**Background**

Installers who terminate screened four-pair network cable on site want a plug that fits the crimp tool they already own. We will sell a loose, shielded RJ45 modular plug with eight contacts, in bags of ten: 20 million plugs a year.

**Goals**

- One squeeze connects the wires and screen and grips the jacket. Wire order can be checked first.
- 1.5 A a contact, at most 20 mΩ after 750 matings; 1,000 V for a minute; Category 5e.
- The cable holds 75 N, the latched plug 50 N. One finger releases it with under 10 N.
- Factory cost at most 0.15 euro; mass at most 3 g.

**Constraints**

- Wires: 24 to 26 AWG, solid or stranded, 0.90 to 1.05 mm over insulation. Round jacket to 6.5 mm.
- Jack, IEC 60603-7, measured from the plug's stop faces and underside: section 11.68 x 6.60 mm, each ±0.10, for the first 12 mm; contacts at 1.02 mm pitch, 6.02 ±0.12 mm high once crimped; guide nose 6.1 mm wide, at most 2.34 mm ahead; latch shoulders 6.1 mm wide, 5.89 ±0.1 mm behind; tail 3.25 mm wide.
- The jack's stops are 1.2 mm high. Its catch edge lies 1.55 to 1.76 mm below the plug. Its contacts are gold-plated spring wires, and earth fingers touch the plug's sides.
- The tool presses from above: over the contacts, and about 11 and 16 mm behind the stop faces.
- At most 26 mm long and 9 mm above the underside.
- Indoors, -40 to 85 °C; insulation UL 94 V-0.
- We are a connector maker with die casting, wire forming, one- and two-material moulding, turning, stamping, reel plating and automatic assembly, and buy in strip, resin, springs and seals. Our moulding presses fill 1 mm walls reliably, and thinner places only for about 1 mm beyond them.

# The design

**What the jack and the tool leave open**

The jack fixes most of the outside. I measure y back from the front of the contact comb and z up from the underside. The stop faces are at y 0.7, in notches 1.3 mm high that clear the jack's 1.2 mm stops. The latch shoulders must then be at y 6.59. The nose starts at y -1.5, which is 2.2 mm ahead of the stops.

What I can choose is how to reach the wires, grip the cable, carry the screen and spring the latch. The loads are 75 N on the cable, 50 N on the latch, one hard squeeze and 750 light matings.

**Reaching a wire on a 1.02 mm pitch**

A slotted fork that displaces the insulation is the first candidate. It needs a cheek on each side of the core. With a 0.51 mm core and 0.38 mm strip that is 0.51 + 2 x 0.38 = 1.27 mm, wider than the pitch. Staggered rows would need a second contact shape.

I choose a flat blade that lies along the wire and pierces it from above. Its top edge is the jack contact, so one piece does both jobs. Eight wires of 1.05 mm take 8.4 mm side by side, and the channel is 8.45 mm wide at its closed front end. Sharp ridges on floor and roof part the wires.

The blade is a T. Its head, 3.5 x 0.47 mm, lands on a ledge at z 5.55, which puts the contact edge at 5.55 + 0.47 = 6.02 mm. The stroke is 1.1 mm. Before it, the points stand about 0.09 mm above the channel roof, so wires can slide in beneath them. After it, they stop about 0.09 mm above the floor.

Under the ledge a throat of 0.36 x 1.6 mm pinches the 0.38 mm blade. The lower teeth bite each end of the throat by 0.15 mm and hold the blade raised. The upper teeth enter only during the crimp and bite 0.25 mm, so they find plastic that the lower pair hasn't cut.

Phosphor bronze is hard enough to pierce and bite. For 750 matings against gold wires I want 0.76 µm of gold over nickel, but only on the contact edge. A blade has about 19 mm² of surface, so full plating takes 19 x 0.00076 x 19.3 = 0.28 mg, or 2.2 mg a plug. At 80 euro a gram that is 0.18 euro, more than the whole plug may cost.

**Holding a 6.5 mm jacket under a 9 mm roof**

A round mouth doesn't fit. The jacket, two walls of 1.05 mm, two layers of 0.2 mm screen and a screen contact add up to 6.5 + 2.1 + 0.4 + 0.2 = 9.2 mm. So the mouth is low and wide, and the installer presses a thick jacket oval. The rear of the plug is then 8.0 mm high, or 8.15 mm over the open clamp.

A metal barrel crimped round the jacket would grip well. But 5 mm of barrel behind a 23.2 mm plug makes 28.2 mm, and the tool has no die for it. I use the tool's rear punch instead. It folds down a wedge moulded into the housing roof, on a hinge 0.4 mm long and just under 0.4 mm thick. The wedge swings 57 degrees, and its crest snaps about 0.2 mm under a lip. Its heel closes the cavity from 4.8 to 3.5 mm.

A 75 N pull acts on the heel 1.5 mm below the hinge, and the lip holds about 2 mm from it: 75 x 1.5 / 2 = 56 N. On a land of 6.9 x 0.2 mm that is about 40 MPa. The pressed jacket adds its own push, so that push must be worked out and the lip tested.

The middle punch sinks a bar onto the insulated wires. The bar is 1.1 mm thick and hangs on two webs of about 0.35 mm, which yield and keep it down. I estimate that it stays 0.34 mm down, which leaves 0.83 mm for wires of 0.90 to 1.05 mm. The slots over the webs have round floors, because a sharp corner would tear.

**A latch that must bend and still fill**

A separate steel spring would add a part and an assembly step to a 0.15 euro plug, so the latch is moulded with the housing. Clear V-0 polycarbonate is tough enough for it and lets the installer see the wires.

The leaf is 6.1 mm wide and 0.7 mm thick. For E = 2,300 MPa its bending stiffness is 2,300 x 6.1 x 0.7³ / 12 = 401 N·mm². Swinging about its root, the tail meets the edge of the shield's floor after 14.4 degrees, or 0.25 rad. The two thin halves are 1.4 and 1.1 mm long, 13.1 and 10.7 mm from the tail's tip, so the force is roughly 401 x 0.25 / (13.1 x 1.4 + 10.7 x 1.1) = 3.3 N. The strain at the root is about 4 %. A leaf of a full 1 mm wall would fill easily, but the same swing would strain it 6 %.

Our presses can't push plastic through the whole thin leaf, so a bead of 1.15 mm in its middle parts it into two short halves. The front half, 1.4 mm long, still exceeds the 1 mm or so that they fill, so a flow calculation must show that the latch fills. A pull on the latched plug loads the leaf as a strut. Behind the bead, the leaf therefore leaves from the bead's bottom, where it starts within 0.1 mm of the line from the root to the middle of the shoulders' grip, and it ends about 0.25 mm off it. From the bead's top it would lie about 0.45 mm off that line. Bending at 50 N would then be 50 x 0.45 / 0.5 = 45 MPa, the thrust itself adds 50 / (6.1 x 0.7) = 12 MPa, and polycarbonate yields near 60. In front of the bead it is still up to 0.31 mm off, which makes 50 x 0.31 / 0.5 + 12 = 43 MPa, though the clamped root helps. A 0.5 mm leaf would be 0.34 mm off there, and 50 x 0.34 / 0.25 = 68 MPa of bending alone is above yield. One of 0.6 mm would come to 58 MPa in all, which leaves no margin. I stop at 0.7 mm, because the strain of each release grows with the thickness.

**Carrying the screen**

The shield has about 500 mm² of surface. In die-cast zinc, 0.5 mm thick, it weighs 500 x 0.5 x 0.0067 = 1.7 g. In 0.2 mm brass it weighs 0.85 g. The plug weighs 2.5 g with brass and would weigh over 3.3 g with zinc, so I fold the shield from brass strip and plate it with nickel.

It lies in a 0.2 mm recess, flush with the housing's front at 11.68 mm, where the jack's earth fingers touch its walls. Two tongues fold into the cable mouth, and the wedge presses foil and drain wire onto them. Two side tabs hook into the housing's cross groove, so the shield needs no further fastener.

**Moulding, stamping, assembly**

The housing is injection moulded. A rear slide forms the cable cavity and the room over the latch, so both only narrow towards the front. The pitch leaves partitions of 0.46 mm between slots of 0.56 mm. I therefore keep them about 1 mm high above the ledge, and 0.3 mm lower from y 1.3 back. A pocket behind the comb turns a 3.5 mm block into a wall of about 1.2 mm over the wires.

Blades and shield come from progressive dies. The blades stay in a chain through plating, so gold can be laid on one edge. The shield's bends have an inside radius of one sheet thickness. Only resin, strip and plating metals are bought.

Assembly starts with the housing, blade side up. Eight blades are pressed to their raised height. The shield slides on from the rear, over chamfered corners, with its tabs upright, and the tabs are then folded into the groove. A camera checks blade height and free channels before bagging.

**Against the brief**

- **Jack sizes:** met, but one width only just. The section is 6.60 mm high for 12.7 mm behind the stops, where 12 mm is asked. It is 11.68 mm wide, but draft takes the housing's front to 11.59 mm at the top. The limit is 11.58 mm, which leaves moulding almost no tolerance there, so the front's draft must be reduced: 0.25° instead of 0.5° would give 11.63 mm. Pitch is 1.02 mm, crimped height 6.02 mm, nose 6.1 mm wide and 2.2 mm ahead (limit 2.34 mm), shoulders 6.1 mm wide and 5.89 mm behind, tail 3.25 mm.
- **Outside and mass:** met, at 23.2 mm long, 8.15 mm high and 2.5 g, against 26 mm, 9 mm and 3 g.
- **Wires:** they fit by size, but eight of 1.05 mm have only 0.05 mm to spare across the channel and 0.03 mm in height, so the channel must grow by moulding's tolerance and loading be tested. Solid and stranded cores are to be tested too. **Jacket:** to be tested, since one of 6.5 mm must be pressed oval, to about 4.5 mm over the tongues.
- **Visible wires:** met, since the clear housing is bare at the front. **One squeeze:** laid out for, to be tested in the tool. The wedge and bar yield, so a plug can be crimped only once, and the bar's punch must not go deeper than planned. Its depth in the installers' tools must be measured before release.
- **Release:** force met, at about 3.3 N against 10 N. Travel is to be tested: the shoulders' lower edge lies 2.5 mm below the body and rises to an estimated 1.35 mm, which clears the highest catch by 0.2 mm. An edge 0.2 mm lower would rise only to 1.55 mm and leave nothing over that catch. The higher edge costs 0.2 mm of grip, and 0.74 to 0.95 mm remain.
- **50 N latch pull:** to be tested. On paper the 0.7 mm leaf sees 43 MPa, against a yield near 60. At 85 °C that yield falls by about a quarter, close to the stress, so the hot latch must be worked out too. The latch is weakest just in front of its bead. **75 N cable pull:** to be tested.
- **750 matings, 20 mΩ, 1.5 A:** to be tested. The latch's strain suits an occasional snap, but is more than polycarbonate takes endlessly: handbooks allow about 2.4 % for repeated snaps, and the 0.7 mm leaf has 4 % where one of 0.5 mm would have 3 %. So the leaf must be reshaped to strain less, and the latch then released 750 times in that test too.
- **1,000 V:** to be tested. Blades are 0.64 mm apart with partitions between, and 1.9 mm from the shield.
- **Category 5e:** to be tested. The wires run parallel for 12.4 mm.
- **-40 to 85 °C:** to be tested on crimped plugs. **V-0:** the resin is a V-0 grade, to be tested at the 0.35 mm webs.
- **Cost:** not costed against 0.15 euro, so parts and assembly must be priced, and tooling sized, for 20 million a year. Gold on one edge, a folded shield, and a latch and clamps moulded into the housing serve it.

The partitions' top front corners are at the limit of what our presses fill, so I will look there and at the latch first for short shots.

design.py (build123d, millimetres) builds the pieces and their assembly, and ends with product, the parts list, where each made piece names the folder of its shop programs. Its other words: bodies: what moves as one, the first standing still; joins: how the copies of a body hold; joints: a tree, each at 0 in the pose drawn; holds_by: the pair that keeps a setting, or hand, or load; stops: copies that meet at the end of a range; order: each copy with the way it comes from, and how far; show: about six seconds of the product at work; set: formed after fitting; limbs: a latch, tab or flap that bends as part of its piece; yearly: how many are made in a year; spec: the ratings, loads, sizes and flows of such a product; tools: tool points with their payload.

FILE: design.py
"""Shielded 8P8C (RJ45) crimp plug, as sold: blades raised, jacket wedge open.

Housing and shell: x across, y back from the comb's front, z up from the body's underside.
"""
from math import asin, atan2, cos, degrees, hypot, radians, sin, sqrt, tan

from build123d import *


# Faces that mate with the jack: RJ45 plug, IEC 60603-7
WIDTH, HEIGHT = 11.68, 6.6
CONTACTS, PITCH, SLOT_W = 8, 1.02, 0.56
CRIMPED_Z = 6.02  # top of a crimped blade
KEY_W, TAIL_W = 6.1, 3.25  # nose and latch to its shoulders; tail
NOTCH_Y = 0.7  # stop faces: the body's front beside the nose, which stands at most 2.34 ahead of them
SHOULDER_Y, SHOULDER_Z = NOTCH_Y + 5.89, -2.5  # the latch's shoulders, behind the stop faces; pressed, they clear the highest catch

# Shell
SHEET, BEND_R, K_FACTOR = 0.2, 0.2, 0.38
REAR_H = 8.0
SHELL_Y, FLOOR_Y, FLAP_Y = 0.9, 3.9, 18.6  # front edges of wall, floor and flaps
WALL_LOW, WALL_TOP = 1.5, 6.35
SEAM, SHELL_CORNER = 0.1, 0.15
PLAY, TAB_PLAY = 0.2, 0.15  # of the shell's front edges and of its tabs
TAB_Y = (10.75, 12.05)
RELIEF_W, RELIEF_Z = 0.2, 5.9  # beside the tabs that lock the shell in the cross groove
HOOK_Z = 5.5  # the tabs turn down into the groove and hold the walls in
LIP_X = 4.9  # the flaps turn down over the rear face, with clipped corners
LIP_Z = 6.9  # lower edge of that lip
TONGUE_X, TONGUE_Y, TONGUE_Z = (1.5, 3.5), 16.0, 1.55  # two screen contacts in the cable mouth
CUTBACK_W, CUTBACK_Y = 6.6, 7.2  # the floor clears the latch root

# Housing: partitions, webs and leaf are short, and each is fed by a full wall beside it
LENGTH, STEP_Y = 21.5, 13.4
DRAFT, POCKET_DRAFT = 0.5, 5
PARTING_Z = 1.3  # also the top of the notches that take the jack's stops, and of the nose's flanks
FRONT_R, EDGE_R = 0.5, 0.3
LEAD_IN = 0.3  # chamfer over which the shell goes on
NOSE_Y, NOSE_LOW = -1.5, -1.3
NOSE_R, FOOT_R = 1.0, 0.9  # its upright corners, and its lower edge all round
FLUTE_Y, FLUTE_Z = 0.4, 4.5  # the slots run on down the front face
LEDGE_Z = 5.55  # their floor stops the blades' heads; it lies high and the heads are low, so that the partitions fill
COMB_Y, RECESS_DEPTH = 5.6, 0.3  # the slots run out in a recess behind the blades
RECESS_Y = 1.3  # it begins between the blades, behind where the partitions guide the jack's wires
POCKET_W, POCKET_Y = 8.9, (7.2, 9.6)  # a full wall stays between pocket and groove
POCKET_Z = 4.3  # its floor

# Latch: a thin leaf from the back of the nose, then shoulders and a stiff tail; 3.3 N at the tip lift the shoulders 1.15
ROOT_Y, ROOT_R = 1.4, 0.25  # round end of the gap over the leaf
LEAF_T, BLEND_R, BEAD_BLEND = 0.7, 0.7, 0.3  # the leaf, and its blends at the ends and at the bead
BEAD_Y, BEAD_TOP, BEAD_D = 3.35, -0.4, 1.15  # a bead in its middle feeds the leaf, and passes over the jack's catch
STRUT_TOP = BEAD_TOP - BEAD_D + LEAF_T  # behind the bead the leaf lies low, in line with the catch's thrust
RAMP_Y, RAMP_L, SHOULDER_T = 5.0, 1.1, 1.25  # lead-in for the catch
TAIL_Y, TAIL_Z, TAIL_T = 15.2, -5.5, 1.1

# Conductor bar and jacket wedge, which the crimp tool sets for good
GROOVE_W, GROOVE_Y = 8.8, (10.6, 12.4)  # long enough for a bar of a full wall
BAR_W, BAR_LAND, BAR_Z = 7.6, 0.6, 5.9
BAR_T, BAR_WEB = 1.1, 0.35  # the bar's ends are free; it hangs on a web in front and one behind
WEB_R = 0.15  # the slots over the webs have round floors, so that the webs stretch and don't tear
WINDOW_W, WINDOW_Y = 8.7, (14.9, 18.3)
WEDGE_W, CREST_Y, CREST_Z = 6.9, 17.1, 8.15
PAD_X, PAD_W, PAD_Y, PAD_Z = 2.05, 0.7, 16.4, 7.75
HINGE_T, HINGE_Y = 0.35, (15.6, 16.0)  # short, so that it folds and doesn't kink
HEEL_Y, CATCH_Y = 17.45, 17.7  # the wedge's back, and the lip that catches its crest

# Cable cavity, with a closed floor, for wires of 0.9 to 1.05 and a jacket of up to 6.5, which the mouth presses oval
CHANNEL_Y, CHANNEL_LOW, GALLERY_TOP, CLAMP_TOP = 0.5, 2.0, 3.15, 6.3  # roofs under bar and wedge
RIDGE_W, RIDGE_Y = 0.56, (6.0, 10.4)  # sharp ridges part the wires, and run out to points behind
CAVITY = [  # y, width, floor, roof
    (CHANNEL_Y, 8.45, 2.02, 3.1),
    (12.9, 8.65, 1.97, GALLERY_TOP),
    (14.5, 8.8, 1.52, 6.25),  # the funnel stops the jacket
    (19.2, 8.9, 1.47, CLAMP_TOP),  # under the wedge and its lip
    (20.9, 9.0, 1.45, 6.6),  # mouth
    (LENGTH, 9.4, 1.25, 6.85),  # lead-in
]

# Blade
BLADE_T, BLADE_Y, HEAD_L, HEAD_R = 0.38, 2.3, 3.5, 0.35
STROKE = 1.1  # raised so far, the points stand clear of the wires
THROAT_W, THROAT_L = 0.36, 1.6  # it pinches the blade's faces, and the teeth bite its ends
POINT_Z, WAIST_L, BLADE_R = 2.1, 1.5, 0.2  # the crimped points stop just over the channel's floor
LOWER_TOOTH, LOWER_BITE = (-1.9, -2.3), 0.15  # holds the raised blade
UPPER_TOOTH, UPPER_BITE = (-0.5, -1.0), 0.25  # wider, so that it holds the crimped blade in fresh plastic
POINT_X, POINT_H, POINT_TIP, CROTCH_W = 0.5, 1.0, 0.1, 0.4  # two points
BEVEL, BEVEL_LAND = 20, 0.04  # on opposite faces: the points straddle a solid core and part a stranded one

SEAT_W, SEAT_TOP = WIDTH - 2 * SHEET, REAR_H - SHEET  # the housing under the shell
FLAT_X, FLAP_Z, WALL_END = SEAT_W / 2 - BEND_R, SEAT_TOP - BEND_R, LENGTH - BEND_R  # where the shell's bends begin
BEND_L = radians(90) * (BEND_R + K_FACTOR * SHEET)
COLLAR_Y = SHELL_Y - PLAY
HOOK_L = WALL_TOP - SHEET - BEND_R - HOOK_Z
TAB_TOP = WALL_TOP - SHEET - BEND_R + 2 * BEND_L + FLAT_X - GROOVE_W / 2 - BEND_R + HOOK_L  # while the tab stands upright
HEAD_H, SHANK_H = CRIMPED_Z - LEDGE_Z, LEDGE_Z - POINT_Z
POINTS = [(-POINT_X, 1), (POINT_X, -1)]  # place, and the face that is bevelled
PIVOT_Y, PIVOT_Z = sum(HINGE_Y) / 2, CLAMP_TOP + HINGE_T / 2
CREST_R = hypot(CREST_Y - PIVOT_Y, CREST_Z - PIVOT_Z)  # 0.2 more than to the lip
CONTACT_X = [(i - (CONTACTS - 1) / 2) * PITCH for i in range(CONTACTS)]
LEAF_TOP = [(ROOT_Y, SHEET - 2 * ROOT_R), (BEAD_Y, BEAD_TOP), (BEAD_Y, STRUT_TOP), (SHOULDER_Y, SHOULDER_Z + SHOULDER_T)]
LEAN = tan(radians(DRAFT))
FROM_EDGE = (Align.CENTER, Align.MIN)


def corners(sketch, *points):
    """The vertices of a sketch that lie nearest these points."""
    return [sketch.vertices().sort_by_distance(point)[0] for point in points]


def across(y):
    """The plane across the plug at y; its normal points to the front."""
    return Plane.XZ.offset(-y)


def drafted_section(width, low, top):
    """The body's section: widest at the parting line, with rounded corners."""
    half, upper = width / 2, width / 2 - (top - PARTING_Z) * LEAN
    with BuildSketch() as section:
        Polygon((0, low), (half, low), (half, PARTING_Z), (upper, top), (0, top), align=None)
        fillet(corners(section, (half, low), (upper, top)), EDGE_R)
        mirror(about=Plane.YZ)
    return section.sketch


def cable_room():
    """Mouth, funnel and wire channels, which only narrow to the front."""
    with BuildPart() as ridge:
        for y in (0, RIDGE_Y[0]):
            with BuildSketch(across(y)):
                RegularPolygon(RIDGE_W / 2, 4)
        loft([*ridge.pending_faces, Vertex(0, RIDGE_Y[1], 0)], ruled=True)
    with BuildPart() as room:
        for y, width, low, top in CAVITY:
            with BuildSketch(across(y)), Locations((0, (low + top) / 2)):
                RectangleRounded(width, top - low, EDGE_R)
        loft(ruled=True)
        with Locations([(x + PITCH / 2, 0, z) for x in CONTACT_X[:-1] for z in CAVITY[1][2:]]):
            add(ridge.part, mode=Mode.SUBTRACT)
    return room.part


def latch_room():
    """The room between latch and body, which only widens to the rear."""
    with BuildPart() as room:
        with BuildSketch(Plane.YZ) as side:
            with BuildLine():
                Polyline(*LEAF_TOP, (TAIL_Y, TAIL_Z + TAIL_T), (LENGTH, TAIL_Z), (LENGTH, SHEET + (LENGTH - ROOT_Y) * LEAN),
                         (ROOT_Y, SHEET))
                ThreePointArc((ROOT_Y, SHEET), (ROOT_Y - ROOT_R, SHEET - ROOT_R), LEAF_TOP[0])
            make_face()
            with Locations((BEAD_Y, BEAD_TOP - BEAD_D / 2)):
                Circle(BEAD_D / 2, mode=Mode.SUBTRACT)
            fillet(corners(side, (BEAD_Y + BEAD_D / 2, STRUT_TOP)), BEAD_BLEND)
        extrude(amount=KEY_W / 2, both=True)
    return room.part


def nose_and_latch():
    """Guide nose, leaf, bead, ramp, shoulders and tail, still filled up to the body."""
    root, middle, strut, end = [Vector(y, z - LEAF_T) for y, z in LEAF_TOP]
    ramp = [strut + (end - strut) * (RAMP_Y - BEAD_Y) / (SHOULDER_Y - BEAD_Y), (RAMP_Y + RAMP_L, SHOULDER_Z)]
    heel, full_y = (ROOT_Y - LEAF_T, NOSE_LOW), BEAD_Y - BEAD_D / 2 - BEAD_BLEND  # the nose's rounding ends at the bead
    with BuildPart() as latch:
        with BuildSketch(Plane.XY.offset(NOSE_LOW)) as plan, Locations((0, NOSE_Y)):
            Rectangle(KEY_W, full_y - NOSE_Y, align=FROM_EDGE)
            fillet(plan.vertices().group_by(Axis.Y)[0], NOSE_R)
        extrude(amount=PARTING_Z + EDGE_R - NOSE_LOW)
        for level, radius in ((0, FOOT_R), (-1, EDGE_R)):
            fillet(latch.edges().group_by(Axis.Z)[level].sort_by(Axis.Y)[:-1], radius)
        with BuildSketch(Plane.XY.offset(PARTING_Z)), Locations((0, full_y)):
            Rectangle(KEY_W, SHOULDER_Y - full_y, align=FROM_EDGE)
            Rectangle(TAIL_W, LENGTH, align=FROM_EDGE)
        extrude(amount=TAIL_Z - PARTING_Z)
        with BuildSketch(Plane.YZ) as side:
            Polygon((NOSE_Y, HEIGHT), (NOSE_Y, NOSE_LOW), heel, root, middle, strut, *ramp, (SHOULDER_Y, SHOULDER_Z),
                    (TAIL_Y, TAIL_Z), (TAIL_Y, HEIGHT), align=None)
            with Locations((BEAD_Y, BEAD_TOP - BEAD_D / 2)):
                Circle(BEAD_D / 2)
            fillet(corners(side, (BEAD_Y - BEAD_D / 2, middle.Y)), BEAD_BLEND)
            fillet(corners(side, heel, root, *ramp), BLEND_R)
            fillet(corners(side, (TAIL_Y, TAIL_Z)), EDGE_R)
        extrude(amount=KEY_W, both=True, mode=Mode.INTERSECT)
    return latch.part


def make_housing():
    top, web_top, hinge_top = Plane.XY.offset(HEIGHT), GALLERY_TOP + BAR_WEB, CLAMP_TOP + HINGE_T
    groove_y, groove_l = sum(GROOVE_Y) / 2, GROOVE_Y[1] - GROOVE_Y[0]
    seat_x, seat_w = (SEAT_W + GROOVE_W) / 4, (SEAT_W - GROOVE_W) / 2
    with BuildPart() as housing:
        # Body: set back under the shell, full width at the front
        with BuildSketch(across(LENGTH)):
            add(drafted_section(SEAT_W, SHEET, SEAT_TOP))
        extrude(amount=LENGTH)
        with BuildSketch(across(0)):
            add(drafted_section(WIDTH, 0, HEIGHT))
        extrude(amount=-COLLAR_Y)
        with BuildSketch(across(0)):
            Rectangle(WIDTH, WALL_LOW - PLAY, align=FROM_EDGE)
        extrude(amount=PLAY - FLOOR_Y)
        with BuildSketch(Plane.YZ) as side:
            front = ((HEIGHT - PARTING_Z) * LEAN, HEIGHT)
            Polygon((NOTCH_Y, 0), (FLOOR_Y, 0), (FLOOR_Y, SHEET), (LENGTH, SHEET), (LENGTH, SEAT_TOP), (STEP_Y, SEAT_TOP),
                    (STEP_Y, HEIGHT), front, (0, PARTING_Z), (NOTCH_Y, PARTING_Z), align=None)
            fillet(corners(side, front), FRONT_R)
            fillet(corners(side, (LENGTH, SHEET), (LENGTH, SEAT_TOP), (STEP_Y, SEAT_TOP)), BEND_R)
        extrude(amount=WIDTH, both=True, mode=Mode.INTERSECT)
        with BuildSketch():
            RectangleRounded(WIDTH, 2 * LENGTH, FRONT_R, align=FROM_EDGE)
        extrude(amount=REAR_H, mode=Mode.INTERSECT)
        with BuildSketch(), Locations((-SEAT_W / 2, LENGTH), (SEAT_W / 2, LENGTH)):
            RegularPolygon(LEAD_IN, 4)
        extrude(amount=REAR_H, mode=Mode.SUBTRACT)

        # Nose and latch
        add(nose_and_latch())
        add(latch_room(), mode=Mode.SUBTRACT)

        # Comb, with a throat under each slot
        for end, depth in ((FLUTE_Y, HEIGHT - FLUTE_Z), (COMB_Y, HEIGHT - LEDGE_Z)):
            with BuildSketch(top), Locations([(x, 0) for x in CONTACT_X]):
                Rectangle(SLOT_W, 2 * end)
            extrude(amount=-depth, taper=DRAFT, mode=Mode.SUBTRACT)
        with BuildSketch(top), Locations((0, RECESS_Y)):
            Rectangle(2 * CONTACT_X[-1] + SLOT_W, COMB_Y - RECESS_Y, align=FROM_EDGE)
        extrude(amount=-RECESS_DEPTH, mode=Mode.SUBTRACT)
        with BuildSketch(Plane.XY.offset(LEDGE_Z)), Locations([(x, BLADE_Y) for x in CONTACT_X]):
            Rectangle(THROAT_W, THROAT_L)
        extrude(amount=CHANNEL_LOW + EDGE_R - LEDGE_Z, mode=Mode.SUBTRACT)

        # Coring pocket
        with BuildSketch(top), Locations((0, sum(POCKET_Y) / 2)):
            RectangleRounded(POCKET_W, POCKET_Y[1] - POCKET_Y[0], EDGE_R)
        extrude(amount=POCKET_Z - HEIGHT, taper=POCKET_DRAFT, mode=Mode.SUBTRACT)

        # Cross groove: the conductor bar on its webs, and a seat for the shell's tab at each end
        with BuildSketch(top), Locations((0, groove_y)):
            Rectangle(GROOVE_W, groove_l)
        extrude(amount=CHANNEL_LOW + EDGE_R - HEIGHT, taper=DRAFT, mode=Mode.SUBTRACT)
        with BuildSketch(Plane.YZ) as side, Locations((groove_y, CHANNEL_LOW)):
            Rectangle(groove_l, web_top - CHANNEL_LOW, align=FROM_EDGE)
            Rectangle(BAR_T, BAR_Z - CHANNEL_LOW, align=FROM_EDGE)
            chamfer(side.vertices().group_by(Axis.Y)[-1], (BAR_T - BAR_LAND) / 2)
        extrude(amount=BAR_W / 2, both=True)
        fillet(housing.edges().sort_by_distance((0, groove_y, web_top))[:4], WEB_R)
        with BuildSketch(across(TAB_Y[1] + TAB_PLAY)), Locations((0, WALL_TOP - SHEET)), GridLocations(2 * seat_x, 0, 2, 1):
            with Locations((0, -BEND_R)):
                Rectangle(seat_w + SHEET, HEIGHT, align=FROM_EDGE)
            RectangleRounded(seat_w, HEIGHT, BEND_R, align=(Align.CENTER, Align.MAX), mode=Mode.SUBTRACT)
        extrude(amount=TAB_Y[1] - TAB_Y[0] + 2 * TAB_PLAY, mode=Mode.SUBTRACT)

        # Window, and the jacket wedge on its hinge, with two ejector pads; its back is round about the hinge
        with BuildSketch(Plane.YZ):
            Polygon((WINDOW_Y[0], SEAT_TOP), (HINGE_Y[0], hinge_top), (HINGE_Y[0], GALLERY_TOP), (CATCH_Y, GALLERY_TOP),
                    (CATCH_Y, hinge_top), (WINDOW_Y[1], SEAT_TOP), align=None)
        extrude(amount=WINDOW_W / 2, both=True, mode=Mode.SUBTRACT)
        with BuildSketch(Plane.YZ) as side:
            back = (HEEL_Y, PIVOT_Z + sqrt(CREST_R ** 2 - (HEEL_Y - PIVOT_Y) ** 2))
            with BuildLine():
                Polyline((CREST_Y, CREST_Z), (HINGE_Y[1], hinge_top), (HINGE_Y[0], hinge_top), (WINDOW_Y[0], SEAT_TOP),
                         (WINDOW_Y[0], GALLERY_TOP), (HEEL_Y, GALLERY_TOP), back)
                RadiusArc((CREST_Y, CREST_Z), back, CREST_R)
            make_face()
            fillet(corners(side, *[(y, hinge_top) for y in HINGE_Y]), BEND_R)
        extrude(amount=WEDGE_W / 2, both=True)
        with BuildSketch(Plane.XY.offset(PAD_Z)), Locations((-PAD_X, PAD_Y), (PAD_X, PAD_Y)):
            Rectangle(PAD_W, CREST_Y - PAD_Y, align=FROM_EDGE)
        extrude(amount=hinge_top - PAD_Z)

        add(cable_room(), mode=Mode.SUBTRACT)
    return housing.part


def blade_outline():
    """Corners (x, y, radius): the head above y = 0; waist, teeth and points below."""
    lower, upper, waist, crotch = THROAT_L / 2 + LOWER_BITE, THROAT_L / 2 + UPPER_BITE, WAIST_L / 2, POINT_H - SHANK_H
    half = [(CROTCH_W / 2, crotch, BLADE_R), (POINT_X - POINT_TIP / 2, -SHANK_H, 0), (POINT_X + POINT_TIP / 2, -SHANK_H, 0),
            (lower, LOWER_TOOTH[1], 0), (lower, LOWER_TOOTH[0], 0), (waist, LOWER_TOOTH[0], 0),
            (waist, UPPER_TOOTH[1], 0), (upper, sum(UPPER_TOOTH) / 2, 0), (upper, UPPER_TOOTH[0], 0), (waist, UPPER_TOOTH[0], 0),
            (waist, 0, BLADE_R), (HEAD_L / 2, 0, 0), (HEAD_L / 2, HEAD_H, HEAD_R)]
    return half + [(-x, y, r) for x, y, r in reversed(half)]


def bevel(x, side):
    """What is coined off one point: from the upper face if side is 1, from the lower if it is -1."""
    face, depth = (1 + side) * BLADE_T / 2, BLADE_T - BEVEL_LAND
    with BuildPart() as wedge:
        with BuildSketch(Plane.YZ.offset(x)):
            Polygon((-SHANK_H, face), (-SHANK_H, face - side * depth), (depth / tan(radians(BEVEL)) - SHANK_H, face), align=None)
        extrude(amount=POINT_X, both=True)
    return wedge.part


def make_blade():
    with BuildPart() as blade:
        with BuildSketch() as outline:
            Polygon(*[(x, y) for x, y, _ in blade_outline()], align=None)
            for radius in (HEAD_R, BLADE_R):
                fillet(corners(outline, *[(x, y) for x, y, r in blade_outline() if r == radius]), radius)
        extrude(amount=BLADE_T)
        add([bevel(*point) for point in POINTS], mode=Mode.SUBTRACT)
    return blade.part


def folded(*points):
    """The section of the shell's strip along a centre line."""
    with BuildSketch() as section:
        with BuildLine():
            FilletPolyline(*points, radius=BEND_R + SHEET / 2)
        trace(line_width=SHEET)
    return section.sketch

def make_shell(tabs_set=True):
    mid = SHEET / 2
    wall, roof, back, hook = WIDTH / 2 - mid, REAR_H - mid, LENGTH + mid, GROOVE_W / 2 - mid
    with BuildPart() as shell:
        # One half: floor, wall and flap
        with BuildSketch(across(WALL_END)):
            add(folded((0, mid), (wall, mid), (wall, roof), (SEAM / 2, roof)))
        extrude(amount=WALL_END)
        with BuildSketch(Plane.YZ) as side:
            Polygon((FLOOR_Y, 0), (WALL_END, 0), (WALL_END, REAR_H), (FLAP_Y, REAR_H), (FLAP_Y, FLAP_Z), (STEP_Y, FLAP_Z),
                    (STEP_Y, WALL_TOP), (SHELL_Y, WALL_TOP), (SHELL_Y, WALL_LOW), (FLOOR_Y, WALL_LOW), align=None)
            fillet(corners(side, (STEP_Y, FLAP_Z), (STEP_Y, WALL_TOP), (SHELL_Y, WALL_LOW)), SHELL_CORNER)
            with Locations((sum(TAB_Y) / 2, RELIEF_Z)):
                Rectangle(TAB_Y[1] - TAB_Y[0] + 2 * RELIEF_W, HEIGHT, align=FROM_EDGE, mode=Mode.SUBTRACT)
        extrude(amount=WIDTH, mode=Mode.INTERSECT)
        chamfer(shell.edges().filter_by(Axis.Z).sort_by_distance((0, FLAP_Y, roof))[0], EDGE_R)
        with BuildSketch():
            RectangleRounded(CUTBACK_W, 2 * CUTBACK_Y, FRONT_R)
        extrude(amount=SHEET, mode=Mode.SUBTRACT)

        # Locking tab: it stands upright until the shell is on
        with BuildSketch(across(TAB_Y[1])):
            if tabs_set:
                add(folded((wall, RELIEF_Z), (wall, WALL_TOP - mid), (hook, WALL_TOP - mid), (hook, HOOK_Z)))
            else:
                with Locations((wall, RELIEF_Z)):
                    Rectangle(SHEET, TAB_TOP - RELIEF_Z, align=FROM_EDGE)
        extrude(amount=TAB_Y[1] - TAB_Y[0])

        # Rear lip with its clipped corner
        with BuildSketch(Plane.YZ.offset(SEAM / 2)):
            add(folded((FLAP_Y + EDGE_R, roof), (back, roof), (back, LIP_Z)))
        extrude(amount=FLAT_X - SEAM / 2)
        with BuildSketch(Plane.XY.offset(LIP_Z)):
            Polygon((FLAT_X, WALL_END), (wall, LENGTH + SHEET), (LIP_X, LENGTH + SHEET), align=None)
        extrude(amount=REAR_H - LIP_Z, mode=Mode.SUBTRACT)

        # One of the two tongues, on which the wedge presses the cable's screen
        with BuildSketch(Plane.YZ.offset(TONGUE_X[0])):
            add(folded((TONGUE_Y, mid), (back, mid), (back, TONGUE_Z + mid), (TONGUE_Y, TONGUE_Z + mid)))
        extrude(amount=TONGUE_X[1] - TONGUE_X[0])
        mirror(about=Plane.YZ)
    return shell.part


TILT = atan2(NOSE_LOW - TAIL_Z, TAIL_Y - NOSE_Y - FOOT_R)
LIFT = FOOT_R - (NOSE_Y + FOOT_R) * sin(TILT) - (NOSE_LOW + FOOT_R) * cos(TILT)
POSE = Location((0, 0, LIFT), (degrees(TILT), 0, 0))
BACK, UP = [0, cos(TILT), sin(TILT)], [0, -sin(TILT), cos(TILT)]


def posed(x, y, z):
    return list((POSE * Pos(x, y, z)).position)


if __name__ == "__main__":
    blade = make_blade()
    raised = Location(Plane.YZ) * Pos(BLADE_Y, LEDGE_Z + STROKE, -BLADE_T / 2)
    assembly = Compound(children=[
        POSE * make_housing(),  # Housing-1
        POSE * make_shell(),  # Shell-1
        *[POSE * Pos(x, 0, 0) * raised * blade for x in CONTACT_X],  # Blade
    ])

NUMBERS = range(1, CONTACTS + 1)
FLEX_Z, WEDGE_X = LEAF_TOP[0][1] - LEAF_T / 2, (WEDGE_W + WINDOW_W) / 4
# The latch swings about its root until the tail's back meets the edge of the shell's floor
SHOULDER, TIP, STOP = [Vector(y - ROOT_Y, z - FLEX_Z) for y, z in (LEAF_TOP[-1], (TAIL_Y, TAIL_Z + TAIL_T), (CUTBACK_Y, 0))]
TAIL = (TIP - SHOULDER).normalized()
LATCH_SWING = round(TAIL.get_angle(STOP) - degrees(asin(TAIL.cross(SHOULDER).Z / STOP.length)), 1)
WEDGE_SWING = round(degrees(asin((CREST_Z - PIVOT_Z) / CREST_R) + asin(HINGE_T / 2 / CREST_R)))  # its crest under the lip

product = {
    "name": "Shielded RJ45 modular plug",
    "yearly": 20_000_000,
    "pieces": {
        "Housing": {"folder": "housing", "material": "PC V0", "finish": "clear"},
        "Shell": {"folder": "shell", "material": "brass C260", "finish": "nickel", "set": True},
        "Blade": {"folder": "blade", "material": "phosphor bronze", "finish": "gold"},
    },
    "bodies": {"plug": ["Housing-1", "Shell-1"], **{f"contact {n}": [f"Blade-{n}"] for n in NUMBERS}},
    # The shell wraps the housing, and only its two tabs are crimped, into the cross groove
    "joins": [["Shell-1", "Housing-1", "crimp"]],
    # The crimp tool drives the blades down once; their teeth cut into the plastic and bar the way back
    "joints": [{"name": f"crimp {n}", "type": "slide", "on": "plug", "moves": f"contact {n}",
                "at": posed(x, BLADE_Y, LEDGE_Z), "axis": [-v for v in UP], "range": [0, STROKE],
                "holds_by": [f"Blade-{n}", "Housing-1"]} for n, x in zip(NUMBERS, CONTACT_X)],
    "limbs": [
        {"name": "latch", "of": "Housing-1", "box": [[-KEY_W, ROOT_Y, TAIL_Z], [KEY_W, LENGTH, -ROOT_R]],
         "at": posed(0, ROOT_Y, FLEX_Z), "axis": [1, 0, 0], "range": [0, LATCH_SWING]},
        # The wedge is folded once: its hinge yields, its crest snaps past the lip, and it never springs back
        {"name": "wedge", "of": "Housing-1",
         "box": [[-WEDGE_X, PIVOT_Y, CLAMP_TOP - HINGE_T], [WEDGE_X, (HEEL_Y + CATCH_Y) / 2, CREST_Z + HINGE_T]],
         "at": posed(0, PIVOT_Y, PIVOT_Z), "axis": [-1, 0, 0], "range": [0, WEDGE_SWING]},
    ],
    "stops": [*[{"joint": f"crimp {n}", "at": STROKE, "between": [f"Blade-{n}", "Housing-1"]} for n in NUMBERS],
              {"joint": "latch", "at": LATCH_SWING, "between": ["latch", "Shell-1"]}],
    "order": [{"put": ["Housing-1"]},
              {"put": [f"Blade-{n}" for n in NUMBERS], "from": UP, "travel": 6},
              {"put": ["Shell-1"], "from": BACK, "travel": 24}],
    "show": [{"move": {**{f"crimp {n}": STROKE for n in NUMBERS}, "wedge": WEDGE_SWING}, "seconds": 2},
             {"move": {"latch": LATCH_SWING}, "seconds": 1.4}, {"move": {"latch": 0}, "seconds": 0.6},
             {"move": {"latch": LATCH_SWING}, "seconds": 1.4}, {"move": {"latch": 0}, "seconds": 0.6}],
    "spec": {"mates": [["Housing-1", "RJ45 plug"]],
             "swap": {"pull": BACK, "grip": "Shell-1", "release": "latch", "tools": False},
             "amps": {f"Blade-{n}": 1.5 for n in NUMBERS}, "grams": 2.5, "celsius": [-40, 85]},
}
